Subject: Outdoor switchgear for factory sites

We install power supplies for factories and need a metal-enclosed switchgear lineup that stands outdoors, about 40 a year. One 11.5 kV, 60 Hz supply comes in, five feeders go out, and the total is metered. An electrician must be able to switch the whole site off and on under load, with no mains at hand.

Ratings are 15 kV class (95 kV impulse, 36 kV withstand), 600 A for the supply, 70 A for each feeder, and 25 kA for 2 s. Expect rain, damp nights and 40 °C summers; we ask for IP23.

The supply arrives from above, over the left rear corner, as three 38 mm cores in 96 mm armour. No core may bend tighter than 12 diameters on its inside. A 2 in conduit brings 120 V from above at the right. Each feeder leaves through the floor on three 24 mm cores with NEMA two-hole lugs. Feeders are protected by the fuses we stock: body 442 × 76 mm, caps 45 × 33 mm. Our earthing clamps fit 25 mm balls.

One person works the switch, with 300 N at most and no control above 1.5 m. They must see that all three phases are open. Nobody may open a live feeder, or restore the supply while a feeder door is open. Fuses are changed from the front without tools; an outage of all five feeders is acceptable for that. Doors open past 90° and stay open in a 15 m/s wind. A lamp must show a lost phase across the yard.

Everything stays within 6.5 m long, 2.4 m deep and 3.0 m high, stubs and handles included, and under 4.5 t. It arrives in one piece by crane and is held by M12 anchors. There is room to walk all round.

Our switchgear works will build it. It has machining, welding, sheet metal, copper work, painting and assembly, and regular suppliers of castings, forgings, mouldings, springs, ceramics, plating and electrical apparatus.

---

**What the ratings ask for**

Three load cases govern. At 600 A the copper must stay cool in a closed house at 40 °C. A 25 kA fault has a first peak of about 65 kA, which drives the phases apart. And a person must make and break 600 A by hand, however slowly they pull.

**One switch for five feeders**

A switch for each feeder would keep four feeders alive during a fuse change. But a switch room takes 680 mm of length. Five of them beside the feeders would bring the house to about 8.5 m, against 6.5 m allowed. Since a full outage is acceptable, one load-break switch feeds a bus, and the feeders have fuses alone. The house is then 680 + 5 × 914 + 508 = 5758 mm long.

**Blades that are dead when open**

Three pairs of copper blades, each blade 38.1 × 6.35 mm, hang from hinges at 1910 mm and close on jaws 270 mm lower. With the supply on the hinges, open blades would stay live. I put it on the jaws, so open blades and bus are dead together. The blades swing 52° and leave about 160 mm of air. A window in the front looks up at the jaws, and the barriers between the poles are clear polycarbonate.

Arcing blades lag behind the main ones and leave last, inside laminate chutes. On opening, the arc burns between tungsten-copper tips and bronze fingers, not on the main contacts.

**A spring between hand and blades**

A crank straight on the switch shaft, at 1825 mm, would lift its grip to 2.14 m. The crank therefore sits at 850 mm, where its grip peaks at 1.17 m, and a roller chain climbs to the shaft.

A rigid drive would let a slow hand draw a long arc. Instead the hand compresses a spring over dead centre. It can push the spring crank only 8° past; the blades start at 10° when closing and 24° when opening, so the spring alone moves them. The peak is 1800 N × 55 mm × sin 50° × 400/367 = 83 N m, which makes 83 × 25/27 / 0.385 = 200 N at the grip. I estimate up to 260 N with friction. Hydraulic dampers slow the shaft before it meets its stops.

**Proof before a door opens**

A padlock rule depends on memory; trapped keys don't. The key that locks the switch open is the one that opens a feeder door. Its cam must enter a disc on the crank shaft and also a yoke linked to the blades' own shaft, so a broken chain cannot free it. An open door keeps the key: a pawl props the latch rod until the door is shut again. Behind each feeder door a slotted screen swings away after a quarter turn of a thumb screw. The fuses then pull forward out of spring clips, and 25 mm balls take the earthing clamps.

**Bus, posts and fault**

The bus is copper bar 50.8 × 6.35 mm: 600 / 323 = 1.9 A/mm². At 25 kA it carries 77 A/mm², which heats it by about 70 K in 2 s. The poles stand 305 mm apart, and each bus post takes 0.2 × 65² × 914/305 = 2.5 kN. At the foot of its porcelain that is about 12 MPa.

Fuses stand 230 mm apart with laminate barriers between. In a bay of 914 mm this leaves 170 mm from the outer bars to the nearest partition.

**Turning a stiff supply cable**

Led straight from the roof to the nearest jaw, a core would shift 615 mm sideways. At the allowed radius that S-bend needs about 890 mm of height; only some 310 mm is left above a 420 mm termination. So the cores go down the rear corner, round a loop near the floor on radii of 530 and 495 mm, and rise to the jaws from below.

**A house lifted whole**

Bolted sections would be easier to ship but need doubled walls and bus joints on site. At 3.4 t one welded house stays under the crane's limit. The sheet is 3.04 mm steel, which takes three threads of M6, so covers need no nuts. Doors are pans that close over a collar with a sponge gasket, under a rain hood. Air enters louvres in the feeder doors and leaves high at the rear, through insect mesh. Heaters keep damp off the insulators.

**Making forty a year**

Forty houses don't pay for press dies. Sheet is laser cut or punched and bent, with tabs and slots to locate it for welding; frame members are sawn from stock sections. Long front pieces are butt-welded from shorter lengths. Busbars are pierced, bent and tinned. Hinges and jaws are brass castings, with draft on their rims and milled contact faces. Insulating parts are routed from laminate or polycarbonate. The 54 porcelain posts have undercut cavities, in which steel inserts are cemented.

Fuses, transformers, arresters, locks, door handles, dampers, chain, the supply's cleats, instruments and alarm lamp are bought.

**Order of assembly**

The house is welded around its earth bar and painted. Heaters, current transformers, arresters and crank go in. The switch is built on a bench and lowered through the open roof, then joined to the crank. Bus bars slide in from the right end; voltage transformers, fuses, metering, doors and screens follow. The roof and rear covers close the house. Last, the supply is terminated through the open left end and the end panel hung.

**Check against the brief**

- Size: met, at 5.84 × 2.18 × 2.72 m over handles, studs and stubs, against 6.5 × 2.4 × 3.0 m.
- Mass: met on an estimate of 3.4 t without cables; a tenth more would still be under 4.5 t.
- One-piece lift: to be tested. Hung by its ends, each long base rail alone would see 16.7 kN × 5.75 m / 8 = 12 kN m, over 400 MPa. So it hangs from two loose 50 mm steel bars, which go through the base 1240 mm from each end, under a spreader frame: 16.7 kN / 5.75 m × (1.24 m)² / 2 = 2.2 kN m, about 80 MPa at the bars' holes. The weakest section lies 103 mm further out, where a 30 mm anchor hole cuts the upper flange: 1.9 kN m makes about 125 MPa there, and the steel yields at 235 MPa. A proof lift comes first. The slings pass 157 mm outside the front rail, clear of the hood, and bend a bar with 8.35 kN × 157 mm = 1.3 kN m, about 107 MPa. A pinned collar outside each sling keeps it on the bar. A bar is 2.4 m long and comes out endways, so that much ground must be free in front or behind on the day. Room to walk doesn't promise this, so it has to be settled before delivery. Once the bars are out, plugs close their holes.
- Voltage, breaking 600 A, carrying 600 A and 70 A at 40 °C, IP23 and damp: to be tested. The brass contacts conduct less well than copper and may run warmer than the bars.
- 25 kA for 2 s: missed in one place. If an arrester fails, its copper link carries the fault. At 30 × 3.04 mm it would last (143 × 91 / 25 000)² = 0.27 s, so the links measure 40 × 6.35 mm and last (143 × 254 / 25 000)² = 2.1 s. The miss is in the 70 mm² earth tails of the supply's screens, which last (143 × 70 / 25 000)² = 0.16 s. Thicker tails would gain nothing, since a 38 mm core has no room for a screen of that section. Protection upstream must therefore clear an earth fault within 0.16 s, or sooner if the cores' own screens bear less; the buyer has yet to confirm that it does. The phase path is to be tested.
- Cable entries: met, with a hub for 96 mm armour at the left rear, one for 2 in conduit at the right, and floor openings for the 24 mm cores.
- Cable bends: 12.5 diameters if the cores curve on through the bell-mouthed cleats. If they lie straight there, I estimate 9.5 at worst, a miss. The cleats leave room for the curve: over half a cleat, 25 mm, a core strays 25² / (2 × 495) = 0.6 mm, and the mouths flare by 2.5 mm. So each core is bent to its radius before the cleats close on it. To be tested on the first loop.
- Hand force: to be tested; the estimate is 260 N, against 300 N.
- No mains at hand: met, since the hand alone charges the spring.
- Switch controls under 1.5 m: met; the crank's grip peaks at 1.17 m. The relay and two of the meters sit higher, up to 1.93 m.
- Sight of all three phases: to be tested on the first switch, from outside.
- Interlocking: met at the doors by the key sequence; missed at the rear, where only six M6 screws hold each feeder's cover. These covers and the voltage transformers' must get locks that take the doors' key and hold it until the cover is back. How such a lock feels its cover, so that the key can't be had back without it, has to be worked out.
- Fuses, lugs and earthing clamps: met, with clips for 45 × 33 mm caps on a 442 mm body, NEMA two-hole pads and 25 mm balls. A fuse needs no tools.
- Doors: they open 100°. Holding in a 15 m/s wind is to be tested: a stay takes about 265 N × 418/136 = 810 N. At 4.76 mm it would reach its buckling load of 1550 N only if both sides of its slot shared the load. It is therefore 6.35 mm thick, on screws with 7 mm shoulders, and one side alone holds 1550/2 × (6.35/4.76)³ = 1840 N. The door's own twist is to be tested too.
- Lamp: to be tested for a phase lost in the supply: its globe stands above the ridge, but how far its 8 W shows in sunlight isn't known yet; missed for a single blown feeder fuse, which the relay on the bus doesn't see. Each fuse's striker must push an insulating rod, whose far end works a switch that lights the lamp too. The rod's way past the cable lugs, and clear of a fuse change, has to be worked out.
- Metering of the total: met, by current transformers on all three supply cores and voltage transformers on the bus.
- Forty a year: not shown; the hours for one house have to be set against what the works can give.
- M12 anchors: met at all fourteen places. Thirteen stand inside the base rails. At the rear of the metering bay an anchor there would lie 1.4 m below that room's only access cover, behind the transformers' shelf, where no hand reaches it. A lug outside the rear base rail takes that one.

Some weak spots stay open. With the switch open, the jaws and supply cable stay live, so their covers come off only after the source is isolated. They need a lock whose key only the source's open isolator frees, and which keeps that key while a cover is off. If the drive sticks closed, the hand cannot force the blades, and the source must be isolated elsewhere. Which isolator serves for both has to be asked of the buyer, whose answer isn't in yet. The contacts need grease every year, since dry ones take twice the effort from the spring.

**Open points**

The model that follows has neither of these changes yet.

- Holding up its release: cover locks.
- Due before delivery: blown-fuse signal.

design.py (build123d, millimetres) builds the pieces and their assembly, and ends with product, the parts list, where each made piece names the folder of its shop programs. Its other words: bodies: what moves as one, the first standing still; joins: how the copies of a body hold; joints: a tree, each at 0 in the pose drawn; stops: copies that meet at the end of a range; loops: pins that close a linkage; couples: gears, screws, belts and cables; followers: pushed along until they touch; springs: their two ends; order: each copy with the way it comes from, and how far; show: about six seconds of the product at work; stands: false if it is held, hung or bolted down; mounted: what a wall, door or bench holds; yearly: how many are made in a year; spec: the ratings, loads, sizes and flows of such a product; tools: tool points with their payload; harnesses: wires and cables with their ends, holds and runs, cut to length. Part 1 of 7:

FILE: design.py
"""Metal-enclosed switchgear lineup, 15 kV, 600 A: an entrance switch, five fused feeders and a metering bay."""

import math
from contextlib import contextmanager

from build123d import *


# ---------------------------------------------------------------- stock
T = 3.04  # 11 gauge sheet, bent with an inside radius of one thickness; M6 is tapped in it, three pitches, in place of clinch nuts
BEND = 2 * T  # what a square bend takes from the outside of a corner
NOTCH = BEND + 2  # the corner notches of doors and end panel reach past the bend
EDGE_BREAK = 0.25  # on pieces too large to tumble, cut edges that a hand meets are sanded off before the coat
THIN, STRIP, PLATE, HEAVY, LUG_T = 1.9, 4.76, 6.35, 9.53, 12.7
PLATE_BEND, HEAVY_BEND = 9, 13  # inside radii in plate
BAR_W, BAR_T, BAR_EDGE, BAR_BEND = 50.8, 6.35, 1.5, 8  # copper bar for 600 A, the radius of its edges and of its bends
LINK_W, LINK_FORE = 40, 16  # copper links to the arresters, as thick as the bars; how far they reach in front of their bolts, clear of the lugs' lower nuts
CONICAL = {10: (16, 6.4, 23, 2.5), 12: (18, 7.5, 29, 3)}  # joint bolts: flats and height of the head, diameter and thickness of the captive washer
NEMA_PITCH, NEMA_HOLE = 44.45, 14.3  # NEMA two-hole pad
PLAY = 0.5  # end play of what turns on a shaft
PITCH = {5: 0.8, 6: 1, 8: 1.25, 10: 1.5, 12: 1.75, 16: 2}  # metric coarse threads
RELIEF = {8: 2, 10: 2.5, 16: 4}  # width of the groove in which a stud's thread ends

# ---------------------------------------------------------------- house
SWITCH_BAY, BAY, METER_BAY, FEEDERS = 680, 914, 508, 5
BAY_LINES = [SWITCH_BAY + BAY * i for i in range(FEEDERS + 1)]
BAY_X = [x + BAY / 2 for x in BAY_LINES[:-1]]
LENGTH, DEPTH = BAY_LINES[-1] + METER_BAY, 1981
METER_X = LENGTH - METER_BAY / 2
BASE_H, BASE_W, BASE_WALL, BASE_IN = 102, 41, 6, 4.2  # base channel, set in behind the walls
ANCHOR_D, ANCHOR_ACCESS, ANCHOR_IN = 14, 30, 23  # two M12 anchors a bay; drill and socket reach them through floor and upper flange
ANCHOR_OUT = 44  # behind the metering bay, whose rear cover is welded on, the anchor stands outside the rail
LIFT_X, LIFT_HOLE = 1240, 52  # two loose 50 mm lifting bars go through the base, so far from each end
FLOOR = BASE_H + T
WALL_FOOT, WALL_TOP = 92, 2330
SEAM_Y, SEAM_FLANGE = 470, 40
EAVE, EAVE_WALL = 50, 5  # angle under the roof
END_RAIL, CORNER_POST = 30, (100, 50, 5)  # the level leg of the angle over the near end, and the box section at its rear corner
FLANGE_TOP = WALL_TOP - EAVE
ROOF_RIM, ROOF_EAVE, ROOF_RIDGE, ROOF_SEAM, ROOF_CAP = 2312, 2370, 2408, 2560, 60
ROOF_SLOPE = (ROOF_RIDGE - ROOF_EAVE) / (DEPTH / 2 + T)
ROOF_BOLT_Y = (500, DEPTH - 500)
ROOF_BOLT_LINES = [BAY_LINES[k] for k in (0, 2, 3, 5)]  # the outer rafters of each section are bolted down
GUTTER = (-15, 40, 20)  # under the roof's seam: its lip and its web along x, and the lip's height
DRIP = (2320, 2294, 15)  # the rear rim is kicked out over the covers: from, down to, how far
HOOD, HOOD_IN = [(0, 2275), (0, 2225), (-105, 2194), (-105, 2180)], 45  # underside of the rain hood; how far it stops short of each corner
HOOD_LENGTHS = 3  # each fits the brake; they are butt-welded and ground flush
HOOD_L = (LENGTH - 2 * HOOD_IN) / HOOD_LENGTHS
HOOD_X = [HOOD_IN + HOOD_L * k for k in range(HOOD_LENGTHS)]
LAP = 32  # half of a partition's flange, which is centred on its bay line
COVER_TOP, COVER_EDGE, COVER_GAP = 2308, 15, 1  # bolted rear and end covers
COVER_BOLT_Z = (250, 1200, 2150)
END_TUCK, END_DROP, SEAM_PIN, END_SCREW = 12, 14, (12, 22), 10  # the end panel tucks under the gable, sits on two pins in the seam and is bolted to the corner post
SEAM_PINS = [Vector(SEAM_FLANGE - COVER_EDGE, SEAM_Y, z) for z in (400, 1500)]
SWITCH_COVER_W = SWITCH_BAY - SEAM_FLANGE
COVER_NOTCH, LEDGE_W, LEDGE_OUT = 28, 20, 2  # a rear cover stands by its notched corners on two ledges of the floor
PULL_Z, PULL_L, PULL_OUT, PULL_D = 1220, 300, 50, 12  # a cover's handle, for two hands or a sling
END_OPENING, END_AT = (860, 640), (990, 1810)  # in the far end, to the voltage transformers and their fuses
END_BOLTS = [(i * (END_OPENING[0] / 2 + COVER_EDGE), j * (END_OPENING[1] / 2 + COVER_EDGE)) for i in (-1, 0, 1) for j in (-1, 1)]
HATCH, HATCH_AT = (270, 1820), (257, 1095)  # from the first feeder bay to anchor, thermostat, locks, chain and spring drive
HATCH_BOLTS = [(i * (HATCH[0] / 2 + COVER_EDGE), j * 750) for i in (-1, 1) for j in (-1, 0, 1)]
REAR_LOUVRE_Z, REAR_COLUMNS = 1950, {SWITCH_COVER_W: 3, BAY: 4, METER_BAY: 2}
RIB_W, RIB_H, RIB_END, RIB_Z = 16, 6, 90, (560, 1000, 1440)  # embossed across the rear covers
EARTH_PAD_Z, EARTH_PAD_Y, EARTH_PAD_X, EARTH_PAD_L = 46, 1915, LENGTH - 138, 90
ENTRY, ENTRY_THREAD, ENTRY_CABLE = (95, 1880), 110, 96  # armoured supply cable in the roof
CONDUIT, CONDUIT_THREAD, CONDUIT_D, STUB_L = (METER_X, 300), 63, 60, 320
COUPLING_WALL, COUPLING_H, COUPLING_UP = 7, 24, 12  # welded plumb into the slope of the roof
HUB_THREAD, HUB_SEAT = 18, 10  # a hub's thread under its shoulder, and its stop over it
SLING_Y, SLING_W, SLING_RISE, SLING_HOLE = [DEPTH / 2 + s * 480 for s in (-1, 1)], 80, 30, 32  # lifting eyes of the roof
LIFTING_LINES = [BAY_LINES[k] for k in (0, 1, 3, 5)]  # two rafters of each section carry them
LAMP_Y, LAMP_Z, LAMP_STEM_D, LAMP_STEM_TOP, LAMP_BEND = -70, 2265, 21.3, 2440, 45
LAMP_STEM_WALL, LAMP_STEM_IN, LAMP_THREAD, LAMP_PITCH = 2.6, 15, 22, 1.814  # 1/2 in pipe
LAMP_STEM_LINE = [(LAMP_STEM_IN, 0), (LAMP_Y, 0), (LAMP_Y, LAMP_STEM_TOP - LAMP_Z)]
SIGHT_X, SIGHT_Z, SIGHT = 313, 1419, (424, 160)  # window on the blades
DATA_X, DATA_Z, DATA_PLATE = 112, 1164, (174, 94)
PANE_LAP, PANE_PLAY, COVER_SEAL = 18, 2, 1.5  # a pane has room to grow at each edge
PANE_SEAL, PANE_SEAT = 9.5, 6.7  # its sponge gasket, free and squeezed
RETAINER_LIP, PANE_SCREWS = 20, 160  # stiffens a retainer's open side; the metering pane stands on two screws

# ---------------------------------------------------------------- doors
DOOR_W, END_DOOR_W, DOOR_FOOT, DOOR_TOP = 813, 407, 190, 2158
DOOR_FACE, DOOR_FLANGE, DOOR_LAP, DOOR_SWING = -50, 28, 13, 100
DOOR_BACK = DOOR_FACE + T
DOORS = [(x, DOOR_W) for x in BAY_X] + [(METER_X, END_DOOR_W)]
SILL_Z, HEAD_Z = DOOR_FOOT + DOOR_LAP, DOOR_TOP - DOOR_LAP
FIRST_JAMB, LAST_JAMB = BAY_X[0] - DOOR_W / 2 + DOOR_LAP, METER_X + END_DOOR_W / 2 - DOOR_LAP
NEAR_DOORS = 3  # sill and header are each two lengths from 3 m sheet, butt-welded beyond this door and ground flush
FRONT_JOINT = FIRST_JAMB - BEND + NEAR_DOORS * BAY
NEAR_FRONT, FAR_FRONT = (FIRST_JAMB - BEND, FRONT_JOINT), (FRONT_JOINT, LAST_JAMB + BEND)
COLLAR, GASKET_T, GASKET_W = 41, 9.5, 14  # the collar squeezes the gasket by 37%, and by 32% once the latch's play is taken up
WINDOW_Z, WINDOW = 1023, (432, 106)
END_WINDOW_Z, END_WINDOW = 1710, (240, 720)
SIGN_Z, SIGN, SIGN_T = 1398, (376, 266), 0.91
NAME_Z, NAME_PLATE, NAME_PITCH, NAMED_DOORS = 1217, (220, 60), 266, (2, 4)
NOTICE_Z, NOTICE, NOTICE_DOOR = 1800, (270, 106), 5
LOUVRE_L, LOUVRE_W, LOUVRE_H, LOUVRE_Z = 116, 20, 8, 247  # the hoods have the flat slopes of the louvre punch
LOUVRE_COLUMNS, LOUVRE_ROWS, LOUVRE_PITCH = 4, 6, (160, 29.5)
MESH_T, MESH_RIM, MESH_LAP = 0.6, 1.5, 16  # behind the louvres, crimped in a rim that is tack-welded on; masked for the paint
HINGE_OUT, HINGE_Y, HINGE_Z, HINGE_PIN, HINGE_R = 11, -30, (400, 1174, 1948), 10, 10
HINGE_BORE, HINGE_LIFT = HINGE_PIN + 0.3, 18  # with its stay unscrewed, an open door lifts off its pintles, under the hood
STAYS = {DOOR_W: (170, 380), END_DOOR_W: (85, 145)}  # the stay's post and the door's pin, left of the hinge
STAY_Y, STAY_Z, STAY_FOOT, STAY_W = 32, 222, 80, 28
STAY_NOTCH = (12, -105)  # length and angle of the notch that holds the door open
HANDLE_IN, HANDLE_Z, HANDLE_TURN, HANDLE_SCREW = 50, 1160, 90, 26
HANDLE_GRIP = [(0, 43, 22, 15, 0), (30, 45, 20, 13, 0), (70, 44, 20, 11, 5), (105, 39, 22, 10, 14), (128, 31, 20, 9, 28), (142, 21, 14, 7, 42)]  # down, out, wide, thick, lean
PADLOCK_EAR, PADLOCK_HOLE = 5, (27.5, 30)
ROD_Y, ROD_W, ROD_THROW, ROD_BITE, ROD_GUIDE, GUIDE_W = 3.3, 16, 22, 22, 52, 27  # three-point latch
ROD_TIP, ROD_BEVEL = 3.5, 25  # the bevel draws the door onto its gasket
KEEPER_W, KEEPER_Y, KEEPER_TIP = 22, (-50, -16, 25), 4  # its tip, the top of its ramp and its end
ROD_OFF = ROD_THROW * math.sin(math.radians(HANDLE_TURN / 2))
ROD_L = {1: HEAD_Z + ROD_BITE - HANDLE_Z - ROD_OFF, -1: HANDLE_Z - ROD_OFF - SILL_Z + ROD_BITE}  # upward, downward
SHOULDER_D, SHOULDER_L, ROD_SHOULDER, SHOULDER_HOLE = 8, 5, 10, 8.3
SHOULDER_PLAY = (SHOULDER_L - STRIP) / 2
STAY_SHOULDER = 7  # the door stays are of plate, so that one side of the slot alone holds a door in the wind
CAM_Y, CAM_REACH, SQUARE = ROD_Y + (HEAVY + ROD_SHOULDER) / 2, 64, 8
PAWL_X, PAWL_Y, PAWL_Z, PAWL_TURN = 30, 14, 217, 10  # door pawl: its pivot, left of the lower rod, and how far the sill tips it
PAWL_PROP, PAWL_HOLD, PAWL_TOE = 51, ROD_BITE - 2, (-45, -34)  # its prop's height, the lift at which this holds the rod, and its toe on the sill
LOCK_IN, LOCK_Z, LOCK_BODY, LOCK_BARREL, LOCK_SCREW = 105, 956, (50, 56, 30), 24, 21
LOCK_DEPTH, LOCK_CAM_R, DOOR_CAM_R, KEY_TURN = ROD_Y - DOOR_FACE, 32, 45, 180
SCREEN_X, SCREEN_Y, SCREEN_Z = (-360, 381), (52, 77), (300, 2100)
SCREEN_PIVOT, SCREEN_SCREW, SCREEN_SWING = (366, 66), (-335, 1350), 85
SCREEN_BRACKET = BAY / 2 + LAP - T - SCREEN_PIVOT[0]
SCREW_TURN, SCREW_L, SPADE = 90, 45, (26, 20, 5)  # a quarter turn lines the spade head up with the screen's slot
SCREEN_FIELDS = (1030, 1500)  # heights of the slotted fields
FUSE_BOX, FUSE_BOX_Z = (274, 94, 300), 480

# ---------------------------------------------------------------- bus and feeders
POLE_PITCH, PHASE_PITCH = 305, 230
POLE_Y = [990 + POLE_PITCH * k for k in (-1, 0, 1)]
PHASE_X = [PHASE_PITCH * k for k in (-1, 0, 1)]
POST_H, POST_CORE, POST_END, POST_SHED, POST_SHEDS = 160, 74, 84, 104, 5  # porcelain post for 95 kV
FOOT_INSERT, CAP_INSERT, FOOT_THREAD, CAP_PITCH, CEMENT = (40, 36), (54, 27), 25, 36, 2  # diameter and depth of the inserts
INSERT_GROOVES, INSERT_GROOVE_W, INSERT_KEY = (10, 20), 5, 2  # grooves, from an insert's inner end
CAVITY_NECK, FOOT_UNDERCUT, CAP_UNDERCUT = 8, 3.5, 2.5  # behind its neck each cavity widens, and locks the cement in
CAP_DIAGONAL = CAP_PITCH / 2 * math.sin(math.radians(45))
CHANNEL_W, CHANNEL_H, CHANNEL_FOOT = 100, 60, 40
TAB, TAB_L = 20, 2.5  # a tab at each end locates it in the partition, and stops short of the far face
BUS_CHANNEL_Z, BUS_CHANNEL_W = 2260, 190
BUS_TOP = BUS_CHANNEL_Z - POST_H
BUS_Z = BUS_TOP - BAR_T
RISER_X = 345  # a post over each pole holds the lap of riser and bus
BUS_START, BAR_END, JOGGLE, JOGGLE_AT = RISER_X - BAR_W / 2, 22, 10, 50  # each length steps down at 10 degrees, to lie under the next
FAULT_KA, FAULT_PEAK = 25, 2.5
BUS_WINDOW = (980, 306)  # the bars pass each partition in 150 of air
BUS_BARRIER, BUS_BARRIER_BOLTS, BUS_AIR = (1040, 322), (1010, 240), 25  # closes the entrance bay, and stands clear of the bars
RAIL_Y = 790  # face of the channels that carry the fuse posts
PAD_Y = RAIL_Y - POST_H - BAR_T
FUSE_BODY, FUSE_D, FUSE_CAP, FUSE_CAP_D = 442, 76, 33, 45  # HV fuse 442
CLIP_H, CLIP_OFF, CLIP_BASE = 56, 28, 17  # HV clips 442
CLIP_NECK, CLIP_MOUTH, CLIP_WRAP = 11.5, 18.5, (-50, 25)  # half widths, and the arc by which each jaw holds the cap
CLIP_SET = 2.3  # degrees that each jaw is bent in further than it sits: 60 N on the cap
FUSE_Z = (1020, 1020 + FUSE_BODY + FUSE_CAP)  # middles of the caps
RAIL_Z = (FUSE_Z[0] + CLIP_OFF, FUSE_Z[1] - CLIP_OFF)
DROP_Z, DROP_BACK = 1800, POLE_Y[0] - RAIL_Y + POST_H
LUG_Z, BALL_D, BALL_BASE, BALL_STUD = 900, 25, (26, 20), 20
TERMINATION_L, LUG_OFF = 420, 10  # from the lug's upper hole; cable axis from the pad
FEEDER_CABLE_D, SUPPLY_CABLE_D = 24, 38
CABLE_Y = PAD_Y - LUG_OFF
CLEAT_Z, CLEAT, CLEAT_BOLT_X, CLEAT_RAIL_W = 340, (540, 25, 25.4), 170, CHANNEL_W  # the rail bears on the partitions on both sides of their slots
CLEAT_BORE = FEEDER_CABLE_D - 0.5  # squeezes the jacket
CLEAT_RAIL_Y = CABLE_Y + CLEAT_BORE / 2
GLAND_PLATE, GLAND_OPENING, GLAND_BOLTS = (600, 136), (530, 80), 570
BARRIER_X, BARRIER_DEEP, BARRIER_Z = (-PHASE_PITCH / 2, PHASE_PITCH / 2), 370, (700, 1880)
LUG_W, LUG_HOLE = 40, 22  # welded lugs for barriers and cable ties
BARRIER_BOLT, BARRIER_REACH = 32, 36  # the bolt over its channel; how far brackets and combs stand out
BARRIER_BOLT_Z = RAIL_Z[1] + CHANNEL_W / 2 + BARRIER_BOLT
BARRIER_TAB = (16, 30, 4)  # steadies a fuse barrier in a slot of the lower channel: depth, height, root radius
EARTH_Y, EARTH_Z = 530, 180
EARTH_LINK_X = (275, EARTH_PAD_X)  # where links lead down to the two outside pads
EARTH_X = (EARTH_LINK_X[0] - BAR_W / 2, EARTH_LINK_X[1] + BAR_W / 2)
BAY_MIDDLES = [SWITCH_BAY / 2, *BAY_X, METER_X]
EARTH_LUG_X = BAY_MIDDLES[:-1]  # in the metering bay the link carries the bar
SCREEN_EARTH_X = [x + u + 60 for x in BAY_X for u in PHASE_X]  # a bolt for the screen of each feeder cable
HEATER_Y, HEATER_PITCH, HEATER_TERMINAL, HEATER_GUARD = 350, 240, 80, (60, 80)
SWITCH_HEATER = (160, 640)  # on the floor under the poles, along the end wall
DUCT_Y, DUCT_W, DUCT_H, DUCT_WALL, DUCT_L = 257, 60, 40, 3, (FEEDERS + 1) * BAY  # the wireway: stock channel U 60 x 40 x 3
DUCT_END = (LENGTH - DUCT_L) / 2
LID_GAP, LID_SKIRT, LID_SCREW, LID_THREAD = 3, 10, 12, 6  # a lid's gap to each partition; its rear skirt and its screw, down from the rim

# ---------------------------------------------------------------- switch
FRAME_X, FRAME_FLANGE = 105, 45  # face and flanges of the switch's channels
PIVOT_H = 45  # blade line over the posts
BLADE_X, PIVOT_Z, JAW = FRAME_X + POST_H + PIVOT_H, 1910, 270  # the window looks up at all three jaws, under the chutes
JAW_Z = PIVOT_Z - JAW  # the supply is on the jaws; the blades hang from the bus's side, and are dead when open
BLADE_W, BLADE_TIP, TONGUE, CAST_T, CAST_HALF, CAST_PAD, CAST_HOLE = 38.1, 295, 10, 10, 32, 140, 75
BLADE_OUT = TONGUE / 2 + BAR_T
SUPPLY_LEAN, JAW_FLARE = (15, 25, 35), 50  # the supply's lugs lean toward their glands, in a curved slot of the flared pad
CAST_DRAFT, CAST_FILLET, PIVOT_HOLE, HORN, HORN_BEVEL = 1.5, 1.52, 12.2, 36, 2
HINGE_TONGUE = [(CAST_T - PIVOT_H, -27.5), (22, -20, 18), (22, 20, 18), (CAST_T - PIVOT_H, 27.5)]
JAW_TONGUE = [(CAST_T - PIVOT_H, -30), (20, -28.5, 6), (20, -11.5, 3), (-11, -10.7, 10), (-11, 10.7, 10), (HORN, 12, 6), (HORN, 26, 6), (CAST_T - PIVOT_H, 28)]
SPACER_D, SPACER_BORE, SPACER_L = 18, 12.5, TONGUE - 0.4  # holds the open blades just closer than the jaw is thick
CAST_FACE = BLADE_X - PIVOT_H + CAST_T
HINGE_DISC, JAW_DISC, ARC_DISC = (25, 12.2, 0.7, 1.15), (25, 12.2, 0.5, 0.7), (16, 8.2, 0.4, 0.65)  # disc springs: outside, bore, thickness, height as fitted
CONTACT_BOLT = (50, 20)  # M12: length, plain shank
PUSH_AT, PUSH_PIN, PUSH_HOLE, PUSH_W = 110, 10, 10.2, 28
SHAFT_X, SHAFT_Z, SHAFT_D, SHAFT_TURN, ARM = 100, PIVOT_Z - 85, 30, 76, 92  # the arms end near their toggle: the blades turn at 0.37 of the shaft there
SHAFT_BODY, ARM_BOSS = 45, 64  # between its bearings
ARM_ANGLE = -74  # angles as seen from the front, anticlockwise from +x; the switch stands open, and everything turns clockwise to close it
ARM_TIP, CLOSED_TIP = [(SHAFT_X + ARM * math.cos(math.radians(a)), SHAFT_Z + ARM * math.sin(math.radians(a))) for a in (ARM_ANGLE, ARM_ANGLE - SHAFT_TURN)]
PUSH_L, TIP_REACH = math.dist(CLOSED_TIP, (BLADE_X, PIVOT_Z - PUSH_AT)), math.dist(ARM_TIP, (BLADE_X, PIVOT_Z))
BLADE_OPEN = math.degrees(math.acos((PUSH_AT ** 2 + TIP_REACH ** 2 - PUSH_L ** 2) / (2 * PUSH_AT * TIP_REACH)) - math.acos((PIVOT_Z - ARM_TIP[1]) / TIP_REACH))
ARC_Y, ARC_PIVOT, ARC_TIP, ARC_LAG = 46, 80, (16, 278), 35
ARC_STOP, ARC_STOP_D = 30, 10  # stop pin, from the arcing blade's pivot toward the hinge
ARC_FLANGE, ARC_PILOT, ARC_THREAD = (22, 4.5), 4, 11  # pin and pivot stand on a flange, and go through the blade into a nut
TIP_W, TIP_L, TIP_KEY, BRAZE_GAP = 12, 12, (4, 12), 0.1  # arc-resisting tip; the tongue by which it is brazed into its blade
ARC_RELEASE = 44  # degrees that the shaft has opened, and the main contacts 65, when the stop pin tears the arcing blade from its fingers
ARC_SEAT, ARC_SHOULDER, ARC_STUD = ARC_Y - T / 2 - BLADE_OUT, 16, 12  # the shoulder is the arcing blade's contact face
ARC_NUT = ARC_SEAT + T + ARC_DISC[3]
COIL_R, COIL_WIRE, COIL_TURNS, COIL_PITCH, COIL_Y, COIL_HOOK = 10, 2.5, 6.125, 3, 20, 18
COIL_LEG, COIL_TIP, COIL_KNEE, COIL_PRELOAD = 31, 11, 5, 45  # wound up by 45 degrees as it sits: 0.75 N m
COIL_SET = -math.degrees(math.asin((COIL_R + (COIL_WIRE + ARC_STOP_D) / 2) / ARC_STOP))  # turned so that its leg lies on the stop pin
ARC_BORE, COIL_EYE = 8.2, COIL_WIRE + 0.2
CHUTE_T, CHUTE_CORNER, CHUTE, CHUTE_R = 12.7, (-30, 314), (200, 140), 90
CHUTE_SLOT, CHUTE_LEAD = 2.5, 4.5  # half of the arc slot; the chamfer that leads the blade into it
SLOT_CORNER, FINGER_ROOM = (-12, 298), (14, 52, 7)  # the arc slot's inner corner; middle, length and depth of the fingers' pocket
CHUTE_BOLTS = [(-20, JAW), (150, 306), (-21, 190)]
FINGER_T, FINGER_W, FINGER_SPRING = 1.52, 16, (8, 1, 8)  # spring: outside, wire, fitted length
FINGER_COILS, FINGER_FREE = 3, 11  # 30 N on each finger
DRIVE_Y, REAR_PLATE_Y, SIDE_T = 400, 1560, 12.7
WALL_POST, WALL_POST_BOLT, FRAME_BOLT_Z = 50, 34, {DRIVE_Y: (1000, 2150), REAR_PLATE_Y: (JAW_Z - 85, 2150)}
DRIVE_WALL_X, DRIVE_WALL_Y, DRIVE_WALL_Z = 172, DRIVE_Y + SIDE_T + EAVE_WALL, (765, 2250)  # with the drive plate it parts the drive from the high voltage
VIEW_AT, VIEW_SLOT, VIEW_PITCH, VIEW_SLOTS = (400, 1540), (11, 126), (15, 132), (28, 2)  # its field of slots, between window and jaws
BEARING_D, BEARING_L, BEARING_W, BEARING_T, BEARING_BOLTS = 40, 14, 46, 10, 76
HUB_D, HUB_L, CROSS_PIN, CROSS_PIN_L, SHAFT_PLAY = 50, 24, 10, 45, 0.06
HUB_BUSH = (34, 2, 20)  # wrapped bush in a loose hub: outside, wall, length
CRANK_R, CRANK_PIN, FORK_R, FORK_HORN = 55, 14, 71, 26
CRANK_THROW, CLOSED_THROW = 100, 86  # of the spring crank from dead centre, with the switch open and closed
CRANK_TURN = CRANK_THROW + CLOSED_THROW
LOST_MOTION = CRANK_TURN - SHAFT_TURN  # of the crank pin in the shaft's fork: the blades start 10 degrees past dead centre to close, 24 to open
STOP_R, STOP_D, STOP_ANGLE = 62, 32, 145
FORK_EDGE = STOP_ANGLE - math.degrees(math.asin(STOP_D / 2 / STOP_R))
TRUNNION_X, TRUNNION_D, TRUNNION_SEAT, JOURNAL = 400, 52, 15, 16
ANCHOR_POSTS, ANCHOR_POST_D, ANCHOR_ARM, ANCHOR_W = 100, 25, 70, 68
SPRING_D, SPRING_WIRE, SPRING_SEAT, SPRING_ROD_D, SPRING_ROD_L = 52, 8, 90, 30, 365
SPRING_COILS, SPRING_FREE = 24, 350  # 2250 N at dead centre: 93 J to close and 106 J to open, and 54 N m or more in the jaws
# Main contacts, crank pin and rod run in contact grease, at a friction of 0.15: the contacts take 19 N m at home. Dry, at 0.3, they take 38.
CAGE_PIN = 6  # pushed through the rod behind the trunnion, it holds the spring short for fitting
TRUNNION_FLAT = SPRING_D + 2
EYE_D, EYE_END, EYE_NECK, EYE_THREAD, ROD_STUD = 30, -18, 30, 26, 22
CRANK_AT = (CRANK_R * math.cos(math.radians(CRANK_THROW)), CRANK_R * math.sin(math.radians(CRANK_THROW)))
SPRING_SPAN = math.hypot(TRUNNION_X - CRANK_AT[0], CRANK_AT[1])
SPRING_L = SPRING_SPAN - SPRING_SEAT - TRUNNION_SEAT
SHAFT_HUB_Y = DRIVE_Y - BEARING_T - PLAY  # rear faces of what sits on the shaft, from the drive plate forward
CRANK_Y = SHAFT_HUB_Y - HUB_L - HEAVY - PLAY
DRIVER_Y = CRANK_Y - HUB_L - 2 * PLATE - PLAY
SPROCKET_Y = DRIVER_Y - HEAVY - HUB_L
SPRING_Y = CRANK_Y - PLATE - HUB_L / 2
CHAIN_PITCH, ROLLER, TOOTH_T, CRANK_TEETH, DRIVER_TEETH = 12.7, 8.51, 7.2, 25, 27  # roller chain 08B-1
BUSH_FLANGE, BUSH_D, BUSH_L, ANCHOR_BUSH_L = 4, 38, 30, 20  # flanged sintered bushes of the crank shaft and the anchor plate
ANCHOR_Y = SPROCKET_Y - TOOTH_T - PLAY - (ANCHOR_BUSH_L - BUSH_FLANGE - HEAVY)
COLLAR_Y = ANCHOR_Y - HEAVY - BUSH_FLANGE - 2 * PLAY
FLAG_HUB_L, FLAG_SPIGOT = 58, 42  # the damper lever sits on the hub's spigot, the flag on its end
HEEL_Y, FLAG_Y = COLLAR_Y - HUB_L - HEAVY, COLLAR_Y - FLAG_HUB_L - STRIP  # their front faces
SHAFT_Y = (FLAG_Y - 2, REAR_PLATE_Y + SIDE_T + BEARING_T + 2)
SHOULDER_Y = (DRIVE_Y + BEARING_L + PLAY / 2, REAR_PLATE_Y + SIDE_T - BEARING_L - 2)  # the front bearing locates the shaft
FLAG_R, FLAG_D, FLAG_ANGLE = 400, 44, -10
HOLD_R, HOLD_RISE, HOLD_Y, HOLD_END = 55, 300, FLAG_Y - 20, 18  # hold-open spring: its pin on the flag, its post over the shaft, its middle; both reach on past it
HOLD_PIN_D, HOLD_POST_D, HOOK_GROOVE = 14, 25, (5, 2)
HOLD_D, HOLD_WIRE, HOLD_COILS, HOLD_FREE = 30, 4, 41, 210  # 307 N and 16 N m with the blades open, where weight and damper ask 9; 1 N m when closed
HOLD_AT = (HOLD_R * math.cos(math.radians(FLAG_ANGLE)), HOLD_R * math.sin(math.radians(FLAG_ANGLE)))
HOLD_L = math.dist(HOLD_AT, (0, HOLD_RISE)) - (HOLD_PIN_D + HOLD_POST_D) / 2
HEEL_R, HEEL_D, HEEL_ANGLE = 80, 44, SHAFT_TURN / 2  # the lever's heel meets a damper for the last 17 degrees each way
DAMPER_D, DAMPER_PITCH, DAMPER_L, DAMPER_STROKE = 25, 1.5, 136, 25
ADAPTER_D, ADAPTER_L, PLUNGER_D = 30, 38, 16  # side-load adapter: its plunger keeps the heel's rub off the piston rod
DAMPER_Y, DAMPER_SHELF, DAMPER_BEND = HEEL_Y + HEAVY / 2, (70, 90), 19  # a shelf's width, its outer face from the shaft, and its inside radius
DAMPER_USED = DAMPER_STROKE - 1  # set 1 short of bottoming
DAMPER_ANGLE = HEEL_ANGLE - math.degrees(math.asin(DAMPER_USED / 2 / HEEL_R))  # each lies along the heel's path at mid-stroke, and is struck within 1 of its axis
DAMPER_OFF = (HEEL_D - DAMPER_USED) / 2 + DAMPER_STROKE
SWITCH_BARRIER_Y = [y + POLE_PITCH / 2 for y in POLE_Y[:-1]]
SWITCH_BARRIER_DEEP, SWITCH_BARRIER_Z = 340, (JAW_Z - 150, PIVOT_Z + 250)
SHELF_X, SHELF_Y, SHELF_Z, ARRESTER_X, ARRESTER_H = (160, SWITCH_BAY + LAP - T), (560, 1360), 700, 490, 280
STRAP_TOP = SHELF_Z + BAR_T
ARRESTER_TOP = STRAP_TOP + ARRESTER_H
GLAND_D, CT_BOLTS = 63, 200
CT_R, CT_Z = (42, 82), (70, 140)  # the ring stands on legs, so that the screen's tail can come back through it
SCREEN_EARTH_Y, TAIL_RING_T = (600, 790, 925), 3
LOOP_R, RISE_R, LOOP_FOOT = 530, 495, 190  # the cores' loop: its radii down and up again, for 12 diameters or more inside each core, and its lowest height
LOOP_Z, LOOP_SKEW, GLAND_PITCH = LOOP_FOOT + LOOP_R, 10, 185  # where it starts, and its angle to the end wall
GLAND_U = [LOOP_R + RISE_R + GLAND_PITCH * k for k in (2, 1, 0)]  # along the loop's plane, from the roof entry
SHELF_LIP, SHELF_LEG_Y = 60, (1060, 1130)  # the shelf is welded to partition and drive wall, and has one leg
SUPPLY_CLEAT_Z, SUPPLY_CLEAT = range(LOOP_Z, FLANGE_TOP, 290), (82, 7, 50)  # bore, wall, height; a fault pulls on each with 5.1 kN at most
LOOP_CLEATS, CORE_CLEAT_ANGLE = (30, 60, 90), 135  # degrees round the loop
TREFOIL_R, TREFOIL_ANGLES = SUPPLY_CABLE_D / math.sqrt(3), (240, 120, 0)  # where the cores lie in a cleat, from the inside of the bend
CLEAT_LAND, CLEAT_FLARE = 10, 2.5  # a cleat grips on a short land and is bell-mouthed, so that a core curves on through it
CLEAT_BACK, CLEAT_EAR = DEPTH - T - CORNER_POST[1] - ENTRY[1], 25  # a cleat's base behind its middle; its screw beside its bore

# ---------------------------------------------------------------- rear bearing of the crank shaft, UCFL206
UCFL_A = 148  # length of the flange
UCFL_W = 80  # width of the flange
UCFL_E = 117  # bolt spacing
UCFL_HOLE = 16  # bolt hole
UCFL_G = 14  # flange thickness
UCFL_HUB = 31  # height of the housing
UCFL_I = 18  # height of the bearing's middle
UCFL_BORE = 30  # shaft diameter
UCFL_SEAT = 62  # ball seat of the insert
UCFL_B = 38.1  # inner ring's length
UCFL_SHORT = 15.9  # inner ring from the middle to its short end
UCFL_BO = 19  # insert's outer ring width
UCFL_RIM = 39.7  # inner ring's outside
UCFL_GRUB = 6  # two grub screws, 120 degrees apart
UCFL_KEY = 3  # hexagon key for them
UCFL_END = 5  # grub screws from the long end
UCFL_ROOM = 46  # clear hole behind it

# ---------------------------------------------------------------- operating crank
OPERATOR_X, OPERATOR_Z, OPERATOR = 112, 868, (190, 226, 12.7)
HUB_X, HUB_Z, LEVER, LEVER_ANGLE, LEVER_TURN, LEVER_W = 100, 850, 385, 56, 120, 36
LEVER_STEP, LEVER_NECK, LEVER_END, TAG_HOLE = 210, 25, LEVER + 25, 165  # along the lever: it narrows to its neck; a hole takes a lock-out tag
GRIP_D, GRIP_L = 20, 115
OPERATOR_EDGE = 1.5
LEVER_Y = -OPERATOR[2] - BUSH_FLANGE - PLAY / 2
LEVER_COLLAR_Y = BUSH_L - OPERATOR[2] - BUSH_FLANGE + PLAY / 2 + HUB_L
LEVER_STOPS, LEVER_STOP_D, STOP_STUD = ((105, LEVER_ANGLE, 1), (80, LEVER_ANGLE - LEVER_TURN, -1)), 16, 12.5
SHACKLE_D, SHACKLE_OUT = 8, 24  # a padlock goes through a stop and the lever's lug beside it
SHACKLE_REACH = SHACKLE_OUT + OPERATOR[2] + LEVER_Y - HEAVY
KEY_R, KEY_ANGLES, DISC_R = 70, (120, 210), 50  # the upper key locks the switch open, the lower one closed
UPPER_LOCK, UPPER_LID, UPPER_BOLT = (40, 62, 50), 10, (13, 4)  # its housing, the lid on top of it, and the lid's screw
LOWER_LOCK, LOWER_OFF, LOWER_NECK = (54, 54, 18), -8, (38, 26)  # its base, which lies left of the key, and its round cylinder
LOCK_MOUNT, LOCK_MOUNT_R, LOCK_MOUNT_AT = (72, 94, 19.05), 28, (-3, -13)  # the rounded block under the lower lock; its middle from the key
LOWER_FACE, LOWER_REACH = LOWER_LOCK[2] + LOWER_NECK[1], LOCK_DEPTH + LOCK_MOUNT[2]
UPPER_CAP, LOWER_CAP, DOOR_CAP = (38, 52, 12, 5), (40, 50, 12, 19), (40, 48, 16, 10)  # weather caps: wide, high, thick, corner radius
LABEL, LABELS = (60, 32), {"Closed label": (174, 817), "Open label": (174, 907)}
DISC_T, SWITCH_CAM_T = PLATE, 7.94
DISC_Y = LEVER_COLLAR_Y + DISC_T
PROVE_R, YOKE_W = 55, 30  # a link turns the yoke behind the locking disc as the blades' shaft turns
SCALLOP_R = LOCK_CAM_R + 3  # in disc and yoke: a key turns with either 3.5 degrees off
YOKE_Y = (DISC_Y + PLAY, HEEL_Y + STRIP)
YOKE_PIN_Y = YOKE_Y[1] + (PLAY + CROSS_PIN) / 2
LEVER_SHAFT_Y = (LEVER_Y - HEAVY - HUB_L, DRIVE_Y + SIDE_T + UCFL_B + 6)
CHAIN_SPAN = math.hypot(SHAFT_X - HUB_X, SHAFT_Z - HUB_Z)
CHAIN_ANGLE = math.degrees(math.atan2(SHAFT_Z - HUB_Z, SHAFT_X - HUB_X))
CHAIN_RATIO = CRANK_TEETH / DRIVER_TEETH
DRIVER_TURN = LEVER_TURN * CHAIN_RATIO
PAST_CENTRE = 8  # degrees that the hand can push the spring crank beyond dead centre; the spring overcomes friction at 2 to 3
DRIVER_SLOT = (PAST_CENTRE, DRIVER_TURN - PAST_CENTRE)  # long enough that the thrown pin doesn't strike back at the hand

# ---------------------------------------------------------------- metering bay
METER_LEFT = BAY_LINES[-1] + LAP
METER_WALL_Y = SEAM_Y - 20
VT_X, VT_Z, VT_H, VT_BOLTS, VT_SHELF = LENGTH - 238, 1500, 365, (290, 150), (LENGTH - T - METER_LEFT, (525, 1570), 220)
VT_THREAD, VT_TERMINAL, VT_SHELF_T = 24, (-50, 343), 7.94
VT_HEATER = (VT_X, 1510)  # on the shelf, within reach of the end cover
MOUNT_W, MOUNT_Y, MOUNT_Z = 400, METER_WALL_Y - 25, (350, 2240)
PANEL_W, PANEL_Y, PANEL_Z, PANEL_SPINE = 314, SCREEN_Y[0], (1300, 2100), 80  # it swings out like the screens, on the same brackets and catch
PANEL_PIVOT, PANEL_SCREW = METER_BAY / 2 - T - SCREEN_BRACKET, SCREEN_SCREW[0] + (BAY - METER_BAY) / 2
CATCH_X = [x + SCREEN_SCREW[0] for x in BAY_X] + [METER_X + PANEL_SCREW]
RELAY_Z, RELAY_CUTOUT = 1930, (165.5, 161.5)
METER_Z, METER_CUTOUT = (1720, 1580, 1440), 92  # meter 96 in cutout 92
DIN_Z, DIN_L, DIN_SCREWS = 1100, 310, 290  # DIN rail 35 x 7.5
RAIL_ROW = [("End stop", 8), ("Heater breaker", 35.6), ("Voltage breaker", 53.4), ("Terminal strip", 124), ("End stop", 8)]
RAIL_WIDTH = dict(RAIL_ROW)
RAIL_X = [METER_X - sum(w for _, w in RAIL_ROW) / 2 + sum(w for _, w in RAIL_ROW[:k]) + wide / 2 for k, (_, wide) in enumerate(RAIL_ROW)]
RAIL_HEIGHT = {"End stop": 44, "Heater breaker": 85, "Voltage breaker": 85, "Terminal strip": 48}
RELAY_DEEP, METER_DEEP = 150, 60

# ---------------------------------------------------------------- what holds the wires
TIE_SLOT, TIE_BAR, TIE_HOLE = 10, 8, 7
TRUNK_X, TIE_PITCH = METER_X + 172, 130  # the bundle up the mounting plate; its branches run one pitch over and under the rail
TRUNK_TIES = [(TRUNK_X, MOUNT_Y, DIN_Z + TIE_PITCH * (k - 5.5)) for k in range(14)]
ROW_TIES = {s: [(RAIL_X[k] + 55, MOUNT_Y, DIN_Z + s * TIE_PITCH) for k in (3, 2, 1)] for s in (-1, 1)}
PANEL_TIES = [(METER_X + PANEL_W / 2 - THIN, PANEL_Y + PANEL_SPINE - 20, z - 90) for z in (*METER_Z[::-1], RELAY_Z)]
VT_TIES = [(VT_X + 185, y - 100, VT_Z) for y in (*POLE_Y, VT_HEATER[1])]
CT_TIES = [(SHELF_X[0], 525 + GLAND_PITCH * k, SHELF_Z - SHELF_LIP / 2) for k in range(3)]
DUCT_TIE_X, DUCT_TIE_Z = [BAY / 2 * (k + 0.5) for k in range(2 * DUCT_L // BAY)], 22
DUCT_TIES = [(DUCT_END + x, DUCT_Y + DUCT_W / 2 - DUCT_WALL, FLOOR + DUCT_TIE_Z) for x in DUCT_TIE_X]
WIRE_HOLE, WIRE_HOLE_X, WIRE_HOLE_Z = 40, METER_X + 100, 1570  # to the voltage transformers
CT_HOLE = (95, DRIVE_WALL_Y, 190)  # to the current transformers and the switch's heater
WALL_TIES = [(CT_HOLE[0] + 10, DRIVE_WALL_Y + T, z) for z in (330, 560)]
THERMOSTAT, THERMOSTAT_SCREWS, THERMOSTAT_AT = (37, 64, 46), 52, (470, DRIVE_WALL_Y, 270)  # low in the unheated drive box, where the air is coldest
CLAMP_X, CLAMP_Z, CLAMP_D, CLAMP_LIFT, CLAMP_SCREW, CLAMP_LEGS = TRUNK_X - 10, 2200, 8, 6.3, 12.5, 1.8  # P-clip on the control supply
MOUNT_STUD, PANEL_STUD = (METER_X + 90, MOUNT_Y, 850), (METER_X + 90, PANEL_Y + THIN, 1790)
STAR_BOLTS = [(*MOUNT_STUD[:2], MOUNT_STUD[2] - k * TIE_PITCH) for k in (1, 2)]  # earth the secondaries of the voltage and of the current transformers
BOND_IN, BOND_Z, STUD_FLANGE, RING_T = 80, 265, 4, 1  # bonding wire of a door, left of the hinge
BOND_BOLTS = (50, 90)  # along a screen's foot bracket: one from below for the door's wire, one from above for the screen's
SCREEN_STUD = (SCREEN_PIVOT[0] - 60, SCREEN_Y[0] + THIN, SCREEN_Z[0] + 150)

X, Y, Z = Vector(1, 0, 0), Vector(0, 1, 0), Vector(0, 0, 1)
UP = (Align.CENTER, Align.CENTER, Align.MIN)
DIAGONAL = (X + Y).normalized()


# ================================================================ features
def plan(z=0):
    """Sketch plane in x and y."""
    return Plane.XY.offset(z)


def side(x=0):
    """Sketch plane in y and z."""
    return Plane.YZ.offset(x)


def front(y=0):
    """Sketch plane in x and z; it extrudes toward the front."""
    return Plane.XZ.offset(-y)


def at(point, axis=Z, x_dir=None):
    """A place whose z points along axis."""
    return Location(Plane(point, x_dir or (Y if abs(axis.X) > 0.5 else X), axis))


def polar(r, angle, centre=(0, 0)):
    return centre[0] + r * math.cos(math.radians(angle)), centre[1] + r * math.sin(math.radians(angle))


def corners(size, centre=(0, 0)):
    return [(centre[0] + i * size[0] / 2, centre[1] + j * size[1] / 2) for i in (-1, 1) for j in (-1, 1)]


def block(xs, ys, zs, mode=Mode.ADD):
    with Locations((min(xs), min(ys), min(zs))):
        Box(*(abs(b - a) for a, b in (xs, ys, zs)), align=Align.MIN, mode=mode)


def boss(d, points, way, length, mode=Mode.ADD):
    with Locations(*(at(p, way) for p in points)):
        Cylinder(d / 2, length, align=UP, mode=mode)


def holes(d, points, way, depth):
    boss(d, points, way, depth, Mode.SUBTRACT)


def tapped_hole(d, point, way, depth):
    """Blind, with the tap drill three pitches deeper."""
    holes(d, [point], way, depth)
    holes(round(d - PITCH[d] + 0.01, 1), [point], way, depth + 3 * PITCH[d])


def stud(d, length):
    """Outline of a threaded stud below z = 0, from the axis at its tip to the relief at its shoulder."""
    r, root = d / 2, round(d / 2 - 0.7 * PITCH[d], 1)
    return [(0, -length), (root, -length), (r, r - root - length), (r, -RELIEF[d]), (root, -RELIEF[d]), (root, 0)]


def rounded_edges(points):
    """Lines and arcs round a closed outline of (u, v) or (u, v, radius)."""
    turns = []
    for before, here, after in zip(points[-1:] + points[:-1], points, points[1:] + points[:1]):
        p = Vector(*here[:2])
        if len(here) < 3:
            turns.append((p, None, p))
            continue
        a, b = ((Vector(*q[:2]) - p).normalized() for q in (before, after))
        half = math.acos(a.dot(b)) / 2
        leg = here[2] / math.tan(half)
        turns.append((p + a * leg, p + (a + b).normalized() * (here[2] / math.sin(half) - here[2]), p + b * leg))
    for (start, middle, end), following in zip(turns, turns[1:] + turns[:1]):
        if middle is not None:
            yield Edge.make_three_point_arc(start, middle, end)
        if (following[0] - end).length > 1e-6:
            yield Edge.make_line(end, following[0])


def prism(plane, points, length, mode=Mode.ADD):
    """Extrudes an outline with rounded corners."""
    extrude(plane * Face(Wire(list(rounded_edges(points)))), length, dir=plane.z_dir, mode=mode)


def slab(plane, size, thick, centre=(0, 0), radius=3, mode=Mode.ADD):
    """Extrudes a rectangle with rounded corners."""
    a, b, c, d = corners(size, centre)
    prism(plane, [(*p, radius) for p in (a, c, d, b)], thick, mode)


def turned(points, mode=Mode.ADD):
    """Revolves an outline of (radius, z) about z."""
    revolve(Plane.XZ * Face(Wire(list(rounded_edges(points)))), Axis.Z, mode=mode)


def fold(plane, points, length, t=T):
    """Bent sheet: the points run along one skin with the metal on their left; a third number is an inside radius other than t."""
    spots = [Vector(*p[:2]) for p in points]
    ways = [(b - a).normalized() for a, b in zip(spots, spots[1:])]
    near, far = [], []
    for given, p, a, b in zip(points, spots, ways[:1] + ways, ways + ways[-1:]):
        q = p + Z.cross(a + b) * (t / (1 + a.dot(b)))
        r, turn = given[2] if len(given) > 2 else t, a.cross(b).Z
        near.append((p.X, p.Y, r + t * (turn > 0)) if abs(turn) > 1e-9 else (p.X, p.Y))
        far.append((q.X, q.Y, r + t * (turn < 0)) if abs(turn) > 1e-9 else (q.X, q.Y))
    prism(plane, near + far[::-1], length)


def break_edges(sheet, size, longer=45):
    """Deburrs the cut edges over a given length; a size of 0 gives the piece as it leaves the machines, before the sander."""
    def is_cut(edge):
        normals = [face.normal_at(edge @ 0.5) for face, rim in rims if edge in rim]
        return normals[0].dot(normals[-1]) < 0.5

    if size:
        rims = [(face, set(face.edges())) for face in sheet.faces()]
        chamfer([edge for edge in sheet.edges() if edge.length > longer and is_cut(edge)], size)


def bent_bar(plane, points):
    """Round-edged copper bar, bent flatwise along a centre line."""
    with BuildLine(plane) as path:
        FilletPolyline(*points, radius=BAR_BEND + BAR_T / 2)
    start, toward = (plane.from_local_coords(p) for p in points[:2])
    with BuildSketch(Plane(start, plane.z_dir, toward - start), mode=Mode.PRIVATE) as section:
        RectangleRounded(BAR_W, BAR_T, BAR_EDGE)
    sweep(section.sketch, path.line)


def tapered_arm(root, tip, length, thick, angle=0):
    """Two round ends of these radii, joined by their tangents; the first lies about z."""
    lean, far = math.degrees(math.acos((root - tip) / length)), polar(length, angle)
    prism(plan(), [polar(root, angle - lean), polar(tip, angle - lean, far), polar(tip, angle + lean, far), polar(root, angle + lean)], thick)
    for r, spot in ((root, (0, 0)), (tip, far)):
        boss(2 * r, [(*spot, 0)], Z, thick)


def hexagon(flats, z0, z1):
    """A hexagon head with its top corners taken off."""
    with BuildPart(mode=Mode.PRIVATE) as head:
        with BuildSketch(plan(z0)):
            RegularPolygon(flats / 2, 6, major_radius=False)
        extrude(amount=z1 - z0)
        turned([(0.48 * flats, z1), (0.6 * flats, z1), (0.6 * flats, z1 - 0.07 * flats)], Mode.SUBTRACT)
    add(head.part)


def sheds(core, shed, start, pitch, count, root=14, tip=6):
    """Outline of an insulator's sheds along z, with radii at the roots and chamfered rims."""
    return [p for z in (start + pitch * k for k in range(count)) for p in
            ((core / 2, z - root / 2, tip / 2), (shed / 2 - tip / 4, z - tip / 2), (shed / 2, z - tip / 4),
             (shed / 2, z + tip / 4), (shed / 2 - tip / 4, z + tip / 2), (core / 2, z + root / 2, tip / 2))]


def louvres(y, z, columns):
    """Hoods pressed out toward -y from a sheet whose outer face is at y, open at their lower edge."""
    with BuildPart(mode=Mode.PRIVATE) as hood:
        prism(side(-LOUVRE_L / 2), [(0, 0), (0, LOUVRE_W), (-LOUVRE_H, 0)], LOUVRE_L)
        prism(plan(), [(-LOUVRE_L / 2, 0), (LOUVRE_H - LOUVRE_L / 2, -LOUVRE_H), (LOUVRE_L / 2 - LOUVRE_H, -LOUVRE_H), (LOUVRE_L / 2, 0)], LOUVRE_W, Mode.INTERSECT)
        block((-LOUVRE_L / 2, LOUVRE_L / 2), (0, T), (0, LOUVRE_W))
    spots = [(LOUVRE_PITCH[0] * (i - (columns - 1) / 2), z + LOUVRE_PITCH[1] * j) for i in range(columns) for j in range(LOUVRE_ROWS)]
    for sunk, mode in ((0, Mode.ADD), (T, Mode.SUBTRACT)):
        with Locations(*((u, y + sunk, v) for u, v in spots)):
            add(hood.part, mode=mode)


def ribs(length):
    """Round-ended beads with flanks of 45 degrees, pressed out toward -y from a sheet whose outer face is y = 0."""
    with BuildPart(mode=Mode.PRIVATE) as bead:
        with BuildSketch(front(T)):
            SlotOverall(length + 2 * RIB_H, RIB_W + 2 * RIB_H)
        extrude(amount=T + RIB_H)
        chamfer(bead.edges().group_by(Axis.Y)[0], RIB_H)
    for sunk, mode in ((0, Mode.ADD), (T, Mode.SUBTRACT)):
        with Locations(*((0, sunk, z) for z in RIB_Z)):
            add(bead.part, mode=mode)


def tie_slots(points, way, along, thick):
    """Two slots at each point of a face; a cable tie goes round the bar between them, which lies along the bundle."""
    wide = math.ceil(thick + 0.5)
    with Locations(*(at(p, way, along) for p in points)), GridLocations(0, TIE_BAR + wide, 1, 2):
        Box(TIE_SLOT, wide, thick, align=UP, mode=Mode.SUBTRACT)


def roof_z(y):
    """Top of the roof."""
    return ROOF_RIDGE - ROOF_SLOPE * abs(y - DEPTH / 2)


def on_roof(x, y):
    """A place on top of the roof, square to its slope."""
    return at((x, y, roof_z(y)), Vector(0, math.copysign(ROOF_SLOPE, y - DEPTH / 2), 1).normalized())


def loop_plane(behind=0):
    """The upright plane of the supply cores' loop: x runs forward from under the roof entry, y is the height, z points to the end wall."""
    return Plane((*ENTRY, 0), -Y.rotate(Axis.Z, LOOP_SKEW), -X.rotate(Axis.Z, LOOP_SKEW)).offset(-behind)

def on_loop(angle, onward=0, lift=0):
    """For a cleat so many degrees round the loop: z lies along the cores, x points to the bend's centre."""
    r = LOOP_R if angle <= 90 else RISE_R
    return loop_plane().location * Pos(LOOP_R + onward, LOOP_FOOT + lift + r) * Rot(0, 0, angle) * at((-r, 0, 0), -Y)


def loop_cleats():
    """The bore and the places of each kind: the trefoil parts at the loop's foot, where its upper core rises first."""
    lifts = [polar(TREFOIL_R, angle)[0] for angle in TREFOIL_ANGLES]
    return {"Supply cleat": (SUPPLY_CLEAT[0], [on_loop(angle) for angle in LOOP_CLEATS]),
            "Twin cleat": (SUPPLY_CABLE_D, [on_loop(LOOP_CLEATS[-1], GLAND_PITCH, lifts[0])]),
            "Core cleat": (SUPPLY_CABLE_D, [on_loop(CORE_CLEAT_ANGLE, u - GLAND_U[-1], lift) for u, lift in zip(GLAND_U, lifts)])}


def cleat_screw(place, bore, lift=0):
    return (place * Pos(-bore / 2 - CLEAT_EAR, lift - CLEAT_BACK)).position


def glands():
    return [loop_plane().from_local_coords((u, SHELF_Z)) for u in GLAND_U]


# ================================================================ base and floor
def channel(length, w=BASE_W, h=BASE_H, wall=BASE_WALL):
    """Rolled channel along x, its back on y = 0 and its lower flange on z = 0."""
    prism(side(-length / 2), [(0, 0), (w, 0), (w, wall), (wall, wall), (wall, h - wall), (w, h - wall), (w, h), (0, h)], length)


def mitres(bar, length, edge):
    """The knife edges that the saw leaves are taken off."""
    for s in (-1, 1):
        prism(plan(), [(s * length / 2, 0), (s * length / 2, BASE_W), (s * (length / 2 - BASE_W), BASE_W)], BASE_H, Mode.SUBTRACT)
    if edge:
        chamfer(bar.edges().filter_by(Axis.Z).group_by(Axis.Y)[0], edge)


def make_base_rail(rear=False, edge=EDGE_BREAK):
    anchors = [((LENGTH / 2 - x if rear else x - LENGTH / 2), ANCHOR_IN) for x in (BAY_MIDDLES[:-1] if rear else BAY_MIDDLES)]
    with BuildPart() as rail:
        channel(LENGTH - 2 * BASE_IN)
        mitres(rail, LENGTH - 2 * BASE_IN, edge)
        holes(ANCHOR_D, [(*p, 0) for p in anchors], Z, BASE_WALL)
        holes(ANCHOR_ACCESS, [(*p, BASE_H) for p in anchors], -Z, BASE_WALL)
        holes(LIFT_HOLE, [(s * (LENGTH / 2 - LIFT_X), 0, BASE_H / 2) for s in (-1, 1)], Y, BASE_WALL)
        if not rear:
            holes(12, [(EARTH_PAD_X - LENGTH / 2 + s * NEMA_PITCH / 2, 0, EARTH_PAD_Z) for s in (-1, 1)], Y, BASE_WALL)
    return rail.part


def make_base_end(earth_pad=False, edge=EDGE_BREAK):
    with BuildPart() as end:
        channel(DEPTH - 2 * BASE_IN)
        mitres(end, DEPTH - 2 * BASE_IN, edge)
        if earth_pad:
            holes(12, [(DEPTH / 2 - EARTH_PAD_Y + s * NEMA_PITCH / 2, 0, EARTH_PAD_Z) for s in (-1, 1)], Y, BASE_WALL)
    return end.part


def make_base_cross_member():
    with BuildPart() as member:
        channel(DEPTH - 2 * (BASE_IN + BASE_W))
    return member.part


def make_lifting_hole_plug():
    """Its rim lies on z = 0."""
    r = LIFT_HOLE / 2
    with BuildPart() as plug:
        turned([(0, 2), (r + 4, 2), (r + 4, 0), (r, 0), (r, -10), (r - 2, -10), (r - 2, 0), (0, 0)])
    return plug.part


def make_earth_pad():
    with BuildPart() as pad:  # NEMA two-hole pad
        slab(plan(), (EARTH_PAD_L, BAR_W), BAR_T)
        holes(NEMA_HOLE, [(s * NEMA_PITCH / 2, 0, 0) for s in (-1, 1)], Z, BAR_T)
    return pad.part
